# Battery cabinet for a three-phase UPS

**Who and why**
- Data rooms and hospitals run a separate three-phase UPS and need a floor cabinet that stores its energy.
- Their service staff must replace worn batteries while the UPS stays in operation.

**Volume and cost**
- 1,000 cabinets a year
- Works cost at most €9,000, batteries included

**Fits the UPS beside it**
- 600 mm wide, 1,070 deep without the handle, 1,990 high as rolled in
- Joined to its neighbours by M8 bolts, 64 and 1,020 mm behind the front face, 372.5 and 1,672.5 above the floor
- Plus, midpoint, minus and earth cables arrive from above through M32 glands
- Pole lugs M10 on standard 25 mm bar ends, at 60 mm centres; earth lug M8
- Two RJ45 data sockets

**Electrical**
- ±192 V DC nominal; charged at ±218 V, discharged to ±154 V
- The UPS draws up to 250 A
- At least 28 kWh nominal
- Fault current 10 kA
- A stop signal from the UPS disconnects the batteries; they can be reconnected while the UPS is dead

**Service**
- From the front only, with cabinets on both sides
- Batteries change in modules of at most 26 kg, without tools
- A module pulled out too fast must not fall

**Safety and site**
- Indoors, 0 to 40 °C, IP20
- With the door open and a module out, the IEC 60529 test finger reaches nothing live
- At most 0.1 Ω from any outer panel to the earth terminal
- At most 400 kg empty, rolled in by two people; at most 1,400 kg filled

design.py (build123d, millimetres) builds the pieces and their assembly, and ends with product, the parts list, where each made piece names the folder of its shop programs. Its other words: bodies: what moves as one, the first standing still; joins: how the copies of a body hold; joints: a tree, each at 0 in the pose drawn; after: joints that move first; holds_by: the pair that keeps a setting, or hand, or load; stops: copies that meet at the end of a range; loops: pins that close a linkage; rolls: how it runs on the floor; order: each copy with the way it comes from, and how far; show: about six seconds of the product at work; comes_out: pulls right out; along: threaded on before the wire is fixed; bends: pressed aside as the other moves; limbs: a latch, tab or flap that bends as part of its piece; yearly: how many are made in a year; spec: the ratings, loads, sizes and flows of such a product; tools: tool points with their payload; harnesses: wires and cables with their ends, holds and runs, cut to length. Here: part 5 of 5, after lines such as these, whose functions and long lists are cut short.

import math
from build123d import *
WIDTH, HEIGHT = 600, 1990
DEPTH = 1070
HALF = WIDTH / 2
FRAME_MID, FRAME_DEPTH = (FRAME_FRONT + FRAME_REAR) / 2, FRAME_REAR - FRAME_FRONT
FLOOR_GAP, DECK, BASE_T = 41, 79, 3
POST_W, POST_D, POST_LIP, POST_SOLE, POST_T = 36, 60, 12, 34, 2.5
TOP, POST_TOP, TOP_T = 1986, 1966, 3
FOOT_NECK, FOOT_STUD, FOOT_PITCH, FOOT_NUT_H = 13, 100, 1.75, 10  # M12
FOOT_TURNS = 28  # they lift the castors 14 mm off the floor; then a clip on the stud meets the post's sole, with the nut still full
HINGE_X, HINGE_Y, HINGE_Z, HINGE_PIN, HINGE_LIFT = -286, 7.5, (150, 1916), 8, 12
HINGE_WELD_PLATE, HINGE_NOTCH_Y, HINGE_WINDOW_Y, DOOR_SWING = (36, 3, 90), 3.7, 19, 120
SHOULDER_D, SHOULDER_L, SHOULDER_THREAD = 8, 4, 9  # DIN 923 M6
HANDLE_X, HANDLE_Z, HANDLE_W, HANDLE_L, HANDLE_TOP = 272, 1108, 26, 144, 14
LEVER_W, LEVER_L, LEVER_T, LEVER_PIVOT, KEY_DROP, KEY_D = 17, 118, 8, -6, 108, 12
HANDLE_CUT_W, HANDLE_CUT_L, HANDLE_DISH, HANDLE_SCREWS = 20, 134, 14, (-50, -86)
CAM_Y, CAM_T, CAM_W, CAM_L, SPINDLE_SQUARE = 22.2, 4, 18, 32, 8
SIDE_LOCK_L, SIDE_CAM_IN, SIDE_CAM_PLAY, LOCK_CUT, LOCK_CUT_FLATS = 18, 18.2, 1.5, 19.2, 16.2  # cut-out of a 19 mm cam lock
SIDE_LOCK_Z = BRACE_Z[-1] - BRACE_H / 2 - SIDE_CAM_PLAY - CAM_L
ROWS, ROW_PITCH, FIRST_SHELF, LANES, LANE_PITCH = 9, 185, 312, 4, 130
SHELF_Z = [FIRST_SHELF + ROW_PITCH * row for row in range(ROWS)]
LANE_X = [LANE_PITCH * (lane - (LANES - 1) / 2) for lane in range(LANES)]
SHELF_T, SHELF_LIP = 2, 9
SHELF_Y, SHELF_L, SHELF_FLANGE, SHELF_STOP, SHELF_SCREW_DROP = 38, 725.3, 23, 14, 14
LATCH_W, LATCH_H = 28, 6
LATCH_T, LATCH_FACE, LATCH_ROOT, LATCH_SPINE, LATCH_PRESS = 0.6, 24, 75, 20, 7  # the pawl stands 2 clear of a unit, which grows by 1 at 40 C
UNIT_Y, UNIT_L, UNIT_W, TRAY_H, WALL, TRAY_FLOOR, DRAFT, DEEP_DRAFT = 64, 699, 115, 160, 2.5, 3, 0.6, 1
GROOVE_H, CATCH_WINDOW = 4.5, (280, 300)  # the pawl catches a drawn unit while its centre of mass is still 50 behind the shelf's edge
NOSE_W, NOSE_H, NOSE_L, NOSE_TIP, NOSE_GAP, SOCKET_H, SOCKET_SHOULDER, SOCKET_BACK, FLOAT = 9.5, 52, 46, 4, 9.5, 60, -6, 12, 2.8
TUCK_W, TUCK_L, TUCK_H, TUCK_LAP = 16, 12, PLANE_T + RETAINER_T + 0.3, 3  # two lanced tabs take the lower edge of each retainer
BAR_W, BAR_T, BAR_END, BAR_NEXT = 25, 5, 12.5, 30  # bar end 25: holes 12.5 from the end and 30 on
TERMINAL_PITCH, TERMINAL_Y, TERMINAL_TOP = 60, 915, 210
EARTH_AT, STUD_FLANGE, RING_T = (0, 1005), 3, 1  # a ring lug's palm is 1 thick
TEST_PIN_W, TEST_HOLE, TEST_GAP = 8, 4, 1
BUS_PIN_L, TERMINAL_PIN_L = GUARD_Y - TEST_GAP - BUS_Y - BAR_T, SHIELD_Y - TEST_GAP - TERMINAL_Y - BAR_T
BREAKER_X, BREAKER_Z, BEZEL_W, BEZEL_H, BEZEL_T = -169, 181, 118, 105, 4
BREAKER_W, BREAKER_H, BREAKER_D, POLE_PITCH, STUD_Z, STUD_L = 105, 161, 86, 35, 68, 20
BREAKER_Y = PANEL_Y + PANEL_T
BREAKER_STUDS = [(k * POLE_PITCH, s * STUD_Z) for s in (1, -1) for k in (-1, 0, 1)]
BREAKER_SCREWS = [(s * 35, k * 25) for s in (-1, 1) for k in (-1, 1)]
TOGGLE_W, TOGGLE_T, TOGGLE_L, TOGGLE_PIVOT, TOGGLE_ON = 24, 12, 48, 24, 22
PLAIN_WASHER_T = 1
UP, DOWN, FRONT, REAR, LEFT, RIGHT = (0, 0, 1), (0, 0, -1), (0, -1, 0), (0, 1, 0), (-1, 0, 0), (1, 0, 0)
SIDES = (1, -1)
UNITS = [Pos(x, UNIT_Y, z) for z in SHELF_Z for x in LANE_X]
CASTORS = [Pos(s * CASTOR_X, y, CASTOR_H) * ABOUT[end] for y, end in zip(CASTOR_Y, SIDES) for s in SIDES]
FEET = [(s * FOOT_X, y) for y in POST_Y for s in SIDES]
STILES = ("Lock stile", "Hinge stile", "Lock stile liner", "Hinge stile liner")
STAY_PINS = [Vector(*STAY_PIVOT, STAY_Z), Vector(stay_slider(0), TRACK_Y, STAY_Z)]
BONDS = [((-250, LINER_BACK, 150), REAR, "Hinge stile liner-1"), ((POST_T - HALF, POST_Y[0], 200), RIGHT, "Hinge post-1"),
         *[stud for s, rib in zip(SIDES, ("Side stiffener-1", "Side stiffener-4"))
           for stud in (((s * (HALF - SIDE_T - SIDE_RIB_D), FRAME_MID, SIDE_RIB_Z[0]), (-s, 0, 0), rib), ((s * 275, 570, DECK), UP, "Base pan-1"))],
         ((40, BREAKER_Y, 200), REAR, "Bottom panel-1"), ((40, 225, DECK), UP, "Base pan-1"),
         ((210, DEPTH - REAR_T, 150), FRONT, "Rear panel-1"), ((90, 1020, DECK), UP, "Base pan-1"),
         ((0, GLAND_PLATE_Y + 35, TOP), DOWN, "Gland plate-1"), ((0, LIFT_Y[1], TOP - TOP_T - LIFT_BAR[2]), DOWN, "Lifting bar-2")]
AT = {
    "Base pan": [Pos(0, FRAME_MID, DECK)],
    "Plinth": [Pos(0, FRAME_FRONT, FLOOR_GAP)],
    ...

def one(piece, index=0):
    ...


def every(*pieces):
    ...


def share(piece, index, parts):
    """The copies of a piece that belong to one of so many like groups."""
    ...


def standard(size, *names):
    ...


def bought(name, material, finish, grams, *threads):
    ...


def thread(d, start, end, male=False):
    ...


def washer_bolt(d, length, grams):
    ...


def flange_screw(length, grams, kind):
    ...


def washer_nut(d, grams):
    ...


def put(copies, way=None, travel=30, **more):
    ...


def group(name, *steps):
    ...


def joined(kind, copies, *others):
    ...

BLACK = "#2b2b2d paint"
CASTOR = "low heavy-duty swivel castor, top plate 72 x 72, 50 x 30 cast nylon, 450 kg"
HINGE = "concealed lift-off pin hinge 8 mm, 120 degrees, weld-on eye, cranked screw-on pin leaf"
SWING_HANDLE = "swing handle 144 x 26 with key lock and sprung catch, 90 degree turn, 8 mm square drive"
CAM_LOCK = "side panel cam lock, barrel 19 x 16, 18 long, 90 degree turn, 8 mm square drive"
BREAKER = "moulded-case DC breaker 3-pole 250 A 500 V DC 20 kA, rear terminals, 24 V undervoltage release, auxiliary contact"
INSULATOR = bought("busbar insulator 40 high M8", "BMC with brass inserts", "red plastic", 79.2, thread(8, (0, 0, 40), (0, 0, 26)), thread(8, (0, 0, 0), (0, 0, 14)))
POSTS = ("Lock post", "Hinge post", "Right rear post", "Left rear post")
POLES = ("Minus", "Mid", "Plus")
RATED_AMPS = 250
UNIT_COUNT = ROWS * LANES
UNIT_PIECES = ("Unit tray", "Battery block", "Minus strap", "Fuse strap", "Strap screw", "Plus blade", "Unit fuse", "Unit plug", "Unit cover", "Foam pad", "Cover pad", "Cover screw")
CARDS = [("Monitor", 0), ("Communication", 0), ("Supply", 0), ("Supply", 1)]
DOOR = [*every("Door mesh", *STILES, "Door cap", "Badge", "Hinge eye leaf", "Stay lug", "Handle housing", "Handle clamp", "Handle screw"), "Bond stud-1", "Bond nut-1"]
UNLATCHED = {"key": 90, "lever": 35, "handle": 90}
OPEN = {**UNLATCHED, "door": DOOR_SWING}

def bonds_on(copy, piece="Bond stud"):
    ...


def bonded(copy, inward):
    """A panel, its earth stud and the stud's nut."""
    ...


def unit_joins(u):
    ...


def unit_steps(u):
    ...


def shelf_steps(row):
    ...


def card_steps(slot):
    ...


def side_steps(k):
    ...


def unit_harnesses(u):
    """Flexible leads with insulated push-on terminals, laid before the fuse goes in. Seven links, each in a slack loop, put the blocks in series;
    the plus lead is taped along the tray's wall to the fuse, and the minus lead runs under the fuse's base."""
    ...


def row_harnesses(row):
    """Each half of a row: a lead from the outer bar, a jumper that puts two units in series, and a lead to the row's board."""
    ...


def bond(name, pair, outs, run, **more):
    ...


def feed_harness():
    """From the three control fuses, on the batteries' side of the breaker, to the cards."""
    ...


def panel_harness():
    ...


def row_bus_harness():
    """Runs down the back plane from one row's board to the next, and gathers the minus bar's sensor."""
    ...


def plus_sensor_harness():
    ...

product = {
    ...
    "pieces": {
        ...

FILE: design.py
        "Breaker case": bought(BREAKER, "BMC", "#3a3a3d plastic", 1900, *[thread(5, (x, BREAKER_D, z), (x, BREAKER_D - 12, z)) for x, z in BREAKER_SCREWS]),
        "Breaker terminals": bought(BREAKER, "silver-plated copper", "silver", 175,
                                    *[thread(8, (x, BREAKER_D + STUD_L, z), (x, BREAKER_D + STUD_L - 16, z)) for x, z in BREAKER_STUDS]),
        "Breaker toggle": bought(BREAKER, "PA6-GF30", "black plastic", 20),
        "Busbar insulator": INSULATOR, "Terminal insulator": INSULATOR,
        "Lug bolt": washer_bolt(5, 10, 3.6), "Pillar bolt": washer_bolt(5, 20, 4.8),
        "Busbar bolt": washer_bolt(8, 16, 15), "Output bar bolt": washer_bolt(8, 20, 16), "Pole bolt": washer_bolt(8, 20, 16),
        "Bond nut": washer_nut(6, 4), "Earth nut": washer_nut(8, 8), "Lap nut": washer_nut(8, 8), "Terminal nut": washer_nut(10, 16),
        "Current sensor": bought("Hall current sensor 300 A DC, 5 V 0.1 W, window 27 x 7, foot mounted", "PBT", "blue plastic", 110),
        "Board support": bought("nylon snap-lock board support, 10 high, M5 stud, for a 4 mm hole in 1.6", "PA6 V0", "white plastic", 0.8, thread(5, (0, 0, 0), (0, 0, -BAR_T), True)),
        **{f"{place} test pin": bought(f"hexagon test pin {TEST_PIN_W} x {length}, M5 x {BAR_T} stud", "brass", "nickel", grams, thread(5, (0, 0, 0), (0, 0, -BAR_T), True))
           for place, length, grams in (("Busbar", BUS_PIN_L, 28), ("Terminal", TERMINAL_PIN_L, 33))},
        "Control fuse holder": bought("busbar-mounting fuse holder 1-pole 10x38, M8 foot, finger-safe cap, with a 2 A 500 V DC 50 kA fuse", "PA6", "light grey plastic", 65),
        "Address switch": bought("coded push-wheel switch 0-9, snap-in 20 x 10, 24 V 0.1 A", "PC", "light grey plastic", 6),
        "Service port": bought("RJ45 panel coupler, screened, snap-in 18 x 15", "PC", "nickel", 10),
        "Data jack": bought("RJ45 board jack, screened", "brass", "nickel", 4),
        "Card socket": bought("card edge connector 2 x 22, pitch 3.96, 5 A, gold, solder tails, five positions unloaded", "PBT", "green plastic", 20),
        "Castor plate": bought(CASTOR, "steel", "black paint", 165),
        "Castor fork": bought(CASTOR, "steel", "black paint", 150),
        "Castor wheel": bought(CASTOR, "PA6", "black plastic", 75),
        "Levelling foot": bought("captive levelling foot M12 x 100, 6 mm hexagon socket, grooved for a clip, steel pad 30, 800 kg", "steel", "blackened steel", 132,
                                 thread(12, (0, 0, FOOT_NECK), (0, 0, FOOT_NECK + FOOT_STUD), True)),
        "Foot nut": bought("weld nut DIN 929 M12", "mild steel S235", BLACK, 14, thread(12, (0, 0, 0), (0, 0, FOOT_NUT_H))),
        "Earth stud": bought("weld-on earthing stud M8 x 25 with a 22 mm contact flange, copper plated", "mild steel S235", "copper", 17,
                             thread(8, (0, 0, STUD_FLANGE), (0, 0, 25), True)),
        "Bond stud": bought("weld-on earthing stud M6 x 15 with a 14 mm contact flange, copper plated", "mild steel S235", "copper", 6,
                            thread(6, (0, 0, STUD_FLANGE), (0, 0, 15), True)),
        "Hinge pin leaf": bought(HINGE, "mild steel S235", "black paint", 98),
        "Hinge eye leaf": bought(HINGE, "mild steel S235", BLACK, 77),
        "Handle housing": bought(SWING_HANDLE, "PA6-GF30", "black plastic", 55, *[thread(4, (0, HANDLE_DISH, z), (0, HANDLE_DISH - 10, z)) for z in HANDLE_SCREWS]),
        "Handle clamp": bought("rear saddle for a swing handle", "PA6-GF30", "black plastic", 12),
        "Handle spindle": bought(SWING_HANDLE, "zinc die-cast", "black paint", 22, thread(5, (0, CAM_Y + CAM_T, 0), (0, CAM_Y + CAM_T - 12, 0))),
        "Handle lever": bought(SWING_HANDLE, "zinc die-cast", "#55565a paint", 80),
        "Handle lock": bought(SWING_HANDLE, "zinc die-cast", "chrome", 8),
        "Side lock barrel": bought(CAM_LOCK, "zinc die-cast", "black paint", 19, thread(19, (0, 0, 0), (0, 0, -SIDE_LOCK_L), True)),
        "Side lock plug": bought(CAM_LOCK, "zinc die-cast", "chrome", 17, thread(5, (0, 0, -SIDE_CAM_IN - CAM_T), (0, 0, 11 - SIDE_CAM_IN - CAM_T))),
        "Side lock nut": bought("thin nut M19 x 1 for a cam lock", "steel", "zinc steel", 3.2, thread(19, (0, 0, 0), (0, 0, 3))),
        "Side grip": bought("snap-in flush pocket pull, cut-out 86 x 30, panel 1.2", "PA6", "black plastic", 17),
        "Blanking plug": bought("hole plug 32 mm, flat head 37, panel 0.8 to 3.2", "PA6", "black plastic", 3),
        "Cable bush": bought("snap bushing for a 20 mm hole, bore 16, panel to 3.2", "PA6", "black plastic", 1.4),
        "Stay pin": bought("shoulder screw DIN 923 M6 x 4, with thread lock", "steel", "blackened steel", 6, thread(6, (0, 0, 0), (0, 0, SHOULDER_THREAD), True)),
        "Door bumper": {"bought": "FOOT 10x3.5"},
        "Cam screw": flange_screw(8, 2.3, "with thread lock"), "Deck screw": flange_screw(6, 2, "plain"),
        **dict.fromkeys(("Rear screw", "Roof screw"), flange_screw(6, 2, "serrated under the head for earthing")),
        "Guard screw": bought("pan head screw M4 x 8 with captive plain washer 12 x 1", "steel", "zinc steel", 2.4, thread(4, (0, 0, 0), (0, 0, PLAIN_WASHER_T - 8), True)),
        "Hinge screw": bought("button head screw M5 x 16, 10.9, with thread lock", "steel", "zinc steel", 3, thread(5, (0, 0, 0), (0, 0, -16), True)),
        "Castor bolt": bought("hexagon bolt M8 x 12, 8.8, with thread lock", "steel", "zinc steel", 10, thread(8, (0, 0, 0), (0, 0, -12), True)),
        **standard("ISO7380 M6x8", "Shelf screw", "Back plane screw"),
        **standard("ISO7380 M5x8", "Panel screw", "Bracket screw", "Track screw"),
        **standard("ISO7380 M5x10", "Breaker screw"),
        **standard("ISO7380 M5x12", "Keeper screw"),
        **standard("ISO7045 M4x6", "Retainer screw", "Card screw"),
        **standard("ISO7045 M4x8", "Sensor screw"),
        **standard("ISO7045 M4x10", "Handle screw"),
        **standard("ISO7045 M3x5", "Board screw"),
        **standard("ISO7045 M3x6", "Cage screw"),
        **standard("TAPPING 3.5x13", "Cover screw"),
        **standard("TAPPING 2.9x9.5", "Strap screw"),
        **standard("DIN6799 5", "Hinge clip"),
        **standard("DIN6799 9", "Foot clip"),
        **standard("ISO4017 M8x12", "Insulator bolt", "Support bolt"),
        **standard("ISO4017 M8x25", "Lap bolt"),
        **standard("ISO4017 M10x25", "Terminal bolt"),
    },
    "bodies": {
        "frame": ["Base pan-1"],
        "door": DOOR,
        "stay": every("Stay link", "Stay pin"),
        "spindle": ["Handle spindle-1", "Lock cam-1", "Cam screw-1"],
        "lever": ["Handle lever-1"],
        "lock": ["Handle lock-1"],
        "toggle": ["Breaker toggle-1"],
        **{f"side lock {k + 1}": [one("Side lock plug", k), one("Lock cam", k + 1), one("Cam screw", k + 1)] for k in range(2)},
        **{f"{body} {k + 1}": [one(piece, k)] for body, piece in (("fork", "Castor fork"), ("wheel", "Castor wheel")) for k in range(4)},
        **{f"foot {k + 1}": [one("Levelling foot", k), one("Foot clip", k)] for k in range(4)},
        **{f"unit {u + 1}": [copy for piece in UNIT_PIECES for copy in share(piece, u, UNIT_COUNT)] for u in range(UNIT_COUNT)},
    },
    "joins": [
        # the frame is MIG welded in a jig
        *joined("weld", every("Plinth", "Base sill", "Base channel", "Castor bar", "Foot nut", "Tie post", "Earth stud"), "Base pan-1"),
        *joined("weld", every("Base channel", "Castor bar"), *every("Base sill")),
        *joined("weld", every(*POSTS, "Shelf upright"), "Base pan-1", "Top frame-1"),
        *joined("weld", share("Side brace", 0, 2), "Lock post-1", "Right rear post-1", *share("Shelf upright", 0, 2)),
        *joined("weld", share("Side brace", 1, 2), "Hinge post-1", "Left rear post-1", *share("Shelf upright", 1, 2)),
        *joined("weld", share("Panel lug", 0, 2) + every("Nut plate")[:2], "Hinge post-1"), *joined("weld", share("Panel lug", 1, 2) + every("Nut plate")[2:], "Lock post-1"),
        # spot, stud and tack welds
        *joined("weld", every("Lifting bar", "Top stiffener"), "Top frame-1"),
        *joined("weld", every("Lock stile", "Hinge stile", "Door cap"), "Door mesh-1"), *joined("weld", every(*STILES), *every("Door cap")), ["Stay lug-1", "Door cap-2", "weld"],
        *joined("weld", every("Hinge eye leaf", "Hinge stile liner"), "Hinge stile-1"), ["Lock stile liner-1", "Lock stile-1", "weld"],
        *[join for k in range(2) for join in joined("weld", share("Side stiffener", k, 2), one("Side panel", k))],
        *[[one("Bond stud", k), on, "weld"] for k, (*_, on) in enumerate(BONDS)],
        *[join for row in range(ROWS) for join in joined("weld", share("Shelf stiffener", row, ROWS), one("Shelf", row))],
        *joined("weld", every("Card cage side"), "Bottom panel-1"),
        *[[one("Shelf", row), one("Latch spring", row), "stake"] for row in range(ROWS)],
        *joined("glue", every("Door bumper"), "Lock post-1"), ["Rating plate-1", "Bottom panel-1", "glue"], ["Badge-1", "Door mesh-1", "glue"],
        *joined("snap", every("Blanking plug"), "Gland plate-1"), ["Address switch-1", "Address plate-1", "snap"], ["Service port-1", "Bottom panel-1", "snap"],
        *[join for k in range(2) for join in joined("snap", share("Side grip", k, 2), one("Side panel", k))],
        *[[one(piece, row), one("Row board", row), kind] for row in range(ROWS) for piece, kind in (("Board pillar", "solder"), ("Board support", "snap"))],
        ["Cable bush-1", "Base pan-1", "snap"],
        *joined("solder", every("Data jack"), "Communication board-1"), *joined("solder", every("Card socket"), "Cage board-1"),
        *[join for u in range(UNIT_COUNT) for join in joined("snap", share("Receptacle contact", u, UNIT_COUNT), one("Receptacle", u))],
        *[join for u in range(UNIT_COUNT) for join in unit_joins(u)],
    ],

    "joints": [
        {"name": "door", "type": "hinge", "on": "frame", "moves": "door", "at": [HINGE_X, HINGE_Y, HINGE_Z[0]], "axis": DOWN, "range": [0, DOOR_SWING],
         "after": UNLATCHED},
        {"name": "stay", "type": "hinge", "on": "door", "moves": "stay", "at": list(STAY_PINS[0]), "axis": UP},
        {"name": "handle", "type": "hinge", "on": "door", "moves": "spindle", "at": [HANDLE_X, HANDLE_DISH, HANDLE_Z], "axis": REAR, "range": [0, 90],
         "after": {"lever": 35}, "holds_by": "hand"},
        {"name": "lever", "type": "hinge", "on": "spindle", "moves": "lever", "at": [HANDLE_X, LEVER_PIVOT, HANDLE_Z], "axis": LEFT, "range": [0, 35],
         "after": {"key": 90}, "holds_by": "hand"},
        {"name": "key", "type": "hinge", "on": "lever", "moves": "lock", "at": [HANDLE_X, LEVER_PIVOT, HANDLE_Z - KEY_DROP], "axis": REAR, "range": [0, 90],
         "holds_by": ["Handle lock-1", "Handle lever-1"]},
        {"name": "breaker", "type": "hinge", "on": "frame", "moves": "toggle", "at": [BREAKER_X, BREAKER_Y + TOGGLE_PIVOT, BREAKER_Z], "axis": RIGHT,
         "range": [0, 2 * TOGGLE_ON], "holds_by": ["Breaker toggle-1", "Breaker case-1"]},
        *[{"name": f"side lock {k + 1}", "type": "hinge", "on": "frame", "moves": f"side lock {k + 1}", "at": [s * HALF, FRAME_MID, SIDE_LOCK_Z], "axis": [s, 0, 0],
           "range": [0, 90], "holds_by": [one("Side lock plug", k), one("Side lock barrel", k)]} for k, s in enumerate(SIDES)],
        *[{"name": f"swivel {k + 1}", "type": "hinge", "on": "frame", "moves": f"fork {k + 1}", "at": list(at.position), "axis": UP} for k, at in enumerate(CASTORS)],
        *[{"name": f"wheel {k + 1}", "type": "hinge", "on": f"fork {k + 1}", "moves": f"wheel {k + 1}", "at": list(at.position), "axis": RIGHT}
          for k, at in enumerate(AT["Castor wheel"])],
        *[{"name": f"foot {k + 1}", "type": "screw", "on": "frame", "moves": f"foot {k + 1}", "at": [x, y, DECK], "axis": DOWN, "pitch": FOOT_PITCH,
           "range": [0, 360 * FOOT_TURNS]} for k, (x, y) in enumerate(FEET)],
        *[{"name": f"unit {u + 1}", "type": "slide", "on": "frame", "moves": f"unit {u + 1}", "at": list(at.position), "axis": FRONT, "range": [0, UNIT_L + 40],
           "comes_out": True, "after": {**OPEN, f"latch {u + 1}": LATCH_PRESS}} for u, at in enumerate(UNITS)],
    ],
    "limbs": [{"name": f"latch {row * LANES + lane + 1}", "of": one("Latch spring", row), "with": [one("Latch pawl", row * LANES + lane)],
               "box": [[x - LATCH_W, 0, -SHELF_LIP], [x + LATCH_W, LATCH_ROOT - 1, 0]],
               "at": [x, SHELF_Y + LATCH_ROOT - 1, SHELF_Z[row] - SHELF_T - LATCH_T / 2], "axis": RIGHT, "range": [0, LATCH_PRESS]} for row in range(ROWS) for lane, x in enumerate(LANE_X)],
    "bends": [["Stay catch-1", "Stay pin-2"]],
    "loops": [{"between": ["frame", "stay"], "type": "slot", "at": list(STAY_PINS[1]), "axis": UP, "along": RIGHT}],
    "stops": [{"joint": "door", "at": DOOR_SWING, "between": ["Stay pin-2", "Stay track-1"]},
              *[{"joint": f"foot {k + 1}", "at": 360 * FOOT_TURNS, "between": [one("Foot clip", k), one(name)]} for k, name in enumerate(POSTS)],
              *[{"joint": f"unit {u + 1}", "at": 0, "between": [one("Unit tray", u), one("Shelf", u // LANES)]} for u in range(UNIT_COUNT)]],
    "tools": [{"on": "Shelf-9", "at": [0, UNIT_Y + UNIT_L / 2, SHELF_Z[-1]], "payload_kg": 101}],  # a shelf's rating: one row of units
    "rolls": {"along": REAR, "wheels": [[f"wheel {k + 1}", one("Castor wheel", k)] for k in range(4)]},
    # Supplies: nine rows of four 96 V units give +-192 V DC, 28 A a row, 31 A with one row out (fused 40 A), by the row leads, the busbars and the 250 A breaker to the output bars.
    #   The breaker is the service break and, by its release, the remote cut-off; contactor and precharge are in the UPS, at its DC link.
    #   Three 2 A fuses on the busbars feed the two supply cards and the monitor's dividers, so the breaker closes from the batteries alone.
    #   Each card gives 24 V, 1 A, and stops under 300 V, so that it leaves spent cells alone.
    # The breaker's undervoltage release (24 V) is held by a switch on the cage board, which the monitor card turns off only to trip it.
    # Inputs, all on the monitor card: the breaker's auxiliary contact, two Hall sensors and nine row boards (5 V)
    #   and the address switch. The communication card has the two data jacks, the service port and the stop relay in series with the release.
    #   All four cards plug into the cage board, and so do the control harnesses.
    "harnesses": [
        *[harness for row in range(ROWS) for harness in row_harnesses(row)],
        *[harness for u in range(UNIT_COUNT) for harness in unit_harnesses(u)],
        feed_harness(), panel_harness(), row_bus_harness(), plus_sensor_harness(),
        bond("Door bond", 0, (UP, UP), [230, [-249, 36, 245], [-258, 60, 270], [-285, 64, 252]]),
        *[bond(f"Side bond {k + 1}", k + 1, (DOWN, FRONT), [240, [s * 280, 520, 190], [s * 276, 480, 130]], after="Terminal nut-1") for k, s in enumerate(SIDES)],
        bond("Panel bond", 3, (DOWN, FRONT), [170], after="Terminal nut-1"),
        bond("Rear bond", 4, (UP, RIGHT), [300, [165, 1040, 230], [150, 1020, 130]]),
        bond("Gland plate bond", 5, (RIGHT, RIGHT), [200, [100, 997, TOP - 25]], after="Terminal nut-1"),
    ],
    "order": [
        group("base", put("Base pan-1"), put(every("Foot nut"), DOWN, 40), put(every("Base sill"), DOWN, 40), put(every("Base channel", "Castor bar"), DOWN, 40),
              put("Plinth-1", FRONT), put(every("Tie post", "Earth stud") + bonds_on("Base pan-1"), UP)),
        put("@base"),
        put(every(*POSTS), UP), put(every("Panel lug"), REAR), put("Bond stud-2", RIGHT, 50),
        *[put(plates, path=[[0, POST_D / 2, 0], [s * 50, 0, 0]]) for s, plates in zip(SIDES, (every("Nut plate")[:2], every("Nut plate")[2:]))],
        put(share("Side brace", 0, 2), RIGHT, 50), put(share("Side brace", 1, 2), LEFT, 50),
        put(share("Shelf upright", 0, 2), LEFT, 50), put(share("Shelf upright", 1, 2), RIGHT, 50),
        group("top", put("Top frame-1"), put(every("Lifting bar", "Top stiffener"), DOWN), put(bonds_on("Lifting bar-2"), DOWN)), put("@top", UP, 50),
        *[put([one(piece, k) for piece in ("Castor plate", "Castor fork", "Castor wheel")], DOWN, 40) for k in range(4)],
        put(every("Castor bolt"), DOWN), put(every("Levelling foot"), DOWN, 110), put(every("Foot clip")[::2], LEFT, 40), put(every("Foot clip")[1::2], RIGHT, 40),
        *[step for row in range(ROWS) for step in shelf_steps(row)],
        group("back plane", put("Back plane-1"), *[put(every(piece), path=[[0, NOSE_L + SOCKET_BACK, 0], [-25, 0, 0], [0, 110, 0]]) for piece in ("Receptacle", "Receptacle contact")],
              put(every("Float retainer"), path=[[0, 0, TUCK_LAP + 0.1], [0, 40, 0], [-25, 0, 0], [0, 110, 0]]), put(every("Retainer screw"), REAR),
              put(every("Busbar insulator", "Current sensor"), REAR, 120), put(every("Insulator bolt"), FRONT), put(every("Sensor screw"), REAR),
              put(every("Busbar"), UP, 1750), put(every("Board support", "Busbar test pin"), REAR),
              *[step for row in range(ROWS) for step in (group(f"row board {row + 1}", put(one("Row board", row)), put(one("Board pillar", row), FRONT)), put(f"@row board {row + 1}", REAR))],
              put(every("Busbar bolt", "Lug bolt", "Pillar bolt"), REAR), put(every("Lap bolt"), path=[[0, -28, 0], [0, 0, -60]])),
        put("@back plane", path=[[0, 0, -25], [0, 300, 0]]), put(share("Back plane screw", 0, 2), LEFT, 15), put(share("Back plane screw", 1, 2), RIGHT, 15),
        group("terminal support", put("Terminal support-1"), put(every("Terminal insulator"), UP), put(every("Support bolt"), DOWN)),
        put("@terminal support", path=[[0, 0, 30], [0, 260, 0]]), put(every("Deck screw")[:2], UP),
        group("switch panel", *bonded("Bottom panel-1", REAR), put(every("Card cage side"), REAR),
              group("cage board", put("Cage board-1"), put(every("Card socket"), FRONT)), put("@cage board", REAR), put(every("Cage screw"), REAR),
              group("breaker", put("Breaker bracket-1"), put(every("Breaker case", "Breaker terminals", "Breaker toggle"), FRONT, 120), put(every("Breaker screw"), REAR)),
              put("@breaker", REAR, 200), put(every("Bracket screw", "Rating plate", "Address plate", "Service port"), FRONT, 40), put("Address switch-1", FRONT, 40)),
        put("@switch panel", FRONT, 250), put(every("Panel screw"), FRONT),
        *[put(f"{pole} feed bar-1", REAR, 900) for pole in POLES[::-1]],
        *[put(f"{pole} output bar-1", path=[[0, 10, 0], [0, 0, 40], [0, 900, 0]]) for pole in ("Mid", "Minus", "Plus")],
        put(every("Pole bolt"), path=[[0, 250, 0], [-260, 0, 0]]),
        put(every("Control fuse holder"), REAR), put(every("Lap nut"), REAR), put(every("Output bar bolt"), path=[[0, 0, 25], [TERMINAL_PITCH / 2, 0, 0], [0, 250, 0]]),
        put(every("Terminal bolt"), FRONT), put(every("Terminal nut", "Terminal test pin"), REAR), put(["Earth nut-1", *bonds_on("Base pan-1", "Bond nut")[2:]], UP),
        *[put(nut, path=[[0, 0, 30], [s * 50, 0, 0]]) for s, nut in zip(SIDES, bonds_on("Base pan-1", "Bond nut"))],
        put("Bond nut-2", path=[[50, 0, 0], [0, -80, 0]]), put(bonds_on("Lifting bar-2", "Bond nut"), DOWN),
        *[step for slot in range(len(CARDS)) for step in card_steps(slot)], put(every("Card screw"), FRONT), put("Cable bush-1", UP),
        put("Lap guard-1", path=[[0, 70, 0], [0, 0, 30], [0, 200, 0]]), put(every("Deck screw")[2:4], UP),
        put("Busbar guard-1", path=[[0, 60, 0], [0, 0, -30], [0, 160, 0]]), put(every("Guard screw"), REAR), put("Terminal guard-1", REAR, 200), put(every("Deck screw")[4:6], UP),
        *[put(copies, path=[[0, 0, 30], [s * 50, 0, 0]]) for k, s in enumerate(SIDES) for copies in (one("Side guard", k), every("Deck screw")[6 + 2 * k:8 + 2 * k])],
        *side_steps(0), *side_steps(1),
        put("Roof-1", UP), group("gland plate", *bonded("Gland plate-1", DOWN)), put("@gland plate", UP), put(every("Roof screw", "Blanking plug"), UP),
        group("rear", *bonded("Rear panel-1", FRONT)), put("@rear", REAR), put(every("Rear screw"), REAR),
        *[step for u in range(UNIT_COUNT) for step in unit_steps(u)],
        put(every("Hinge pin leaf", "Door keeper", "Door bumper"), FRONT), put(every("Hinge screw", "Keeper screw"), FRONT),
        group("door", put(every("Lock stile")), put("Door mesh-1", FRONT), put("Hinge stile-1", REAR), put(every("Hinge eye leaf"), path=[[0, 5, 0], [10, 0, 0], [0, 40, 0]]),
              put(every("Lock stile liner", "Hinge stile liner"), UP, HEIGHT), put("Door cap-1", UP), put("Door cap-2", DOWN), put(["Bond stud-1", "Stay lug-1"], REAR), put("Bond nut-1", REAR),
              put("Badge-1", FRONT),
              group("stay", put("Stay track-1"), put("Stay link-1", UP), put("Stay pin-2", DOWN)), put("@stay", REAR, 50), put("Stay pin-1", DOWN),
              put(every("Handle housing", "Handle spindle", "Handle lever", "Handle lock"), FRONT, 40),
              put("Handle clamp-1", REAR, 40), put(every("Handle screw"), REAR), put("Lock cam-1", REAR), put("Cam screw-1", REAR)),
        put("Stay catch-1", UP), put("@door", path=[[0, 0, HINGE_LIFT + 1], [0, -80, 0]]),
        put("Hinge clip-1", path=[[-8, 8, 0], [-30, 0, 0]]),
        put(every("Track screw"), path=[[0, 0, 30], [0, -80, 0]], aside=dict.fromkeys(DOOR, (0, -300, 0))),  # driven while the door stands open
    ],
    "show": [
        {"move": {"key": 90}, "seconds": 0.3}, {"move": {"lever": 35}, "seconds": 0.3}, {"move": {"handle": 90}, "seconds": 0.5},
        {"move": {"door": DOOR_SWING}, "seconds": 1.3}, {"move": {"breaker": 2 * TOGGLE_ON}, "seconds": 0.3},
        {"move": {"latch 1": LATCH_PRESS, "latch 2": LATCH_PRESS}, "seconds": 0.2}, {"move": {"unit 1": CATCH_WINDOW[1], "unit 2": CATCH_WINDOW[1]}, "seconds": 1.2},
        {"move": {"unit 1": 0, "unit 2": 0}, "seconds": 1}, {"move": {"latch 1": 0, "latch 2": 0, "breaker": 0}, "seconds": 0.3},
        {"move": {"door": 0}, "seconds": 1}, {"move": {"handle": 0}, "seconds": 0.3}, {"move": {"lever": 0}, "seconds": 0.2}, {"move": {"key": 0}, "seconds": 0.2},
    ],
    "spec": {
        "size": [WIDTH, DEPTH, HEIGHT],
        "grams": 1252000,  # with all 36 units; the empty frame is 345 kg
        "volts": 384, "amps": RATED_AMPS, "hz": 0, "ka": 10, "watts_lost": 250, "cooling": "AN", "ip": "IP20",
        "mates": [["Plus output bar-1", "bar end 25"], ["Mid output bar-1", "bar end 25"], ["Minus output bar-1", "bar end 25"],
                  ["Earth stud-1", "stud M8", [*EARTH_AT, DECK + STUD_FLANGE], UP], ["Gland plate-1", "gland hole M32"], ["Unit fuse-1", "fuse 14x51"],
                  ["Unit plug-1", "holder 14x51", list(AT["Unit fuse"][0].position), REAR]],
        "loads": [{"joint": "door", "newtons": 200}],
        "swap": {"pull": FRONT, "grip": "Unit tray-1", "release": "latch 1", "live": True, "tools": False},
    },
}
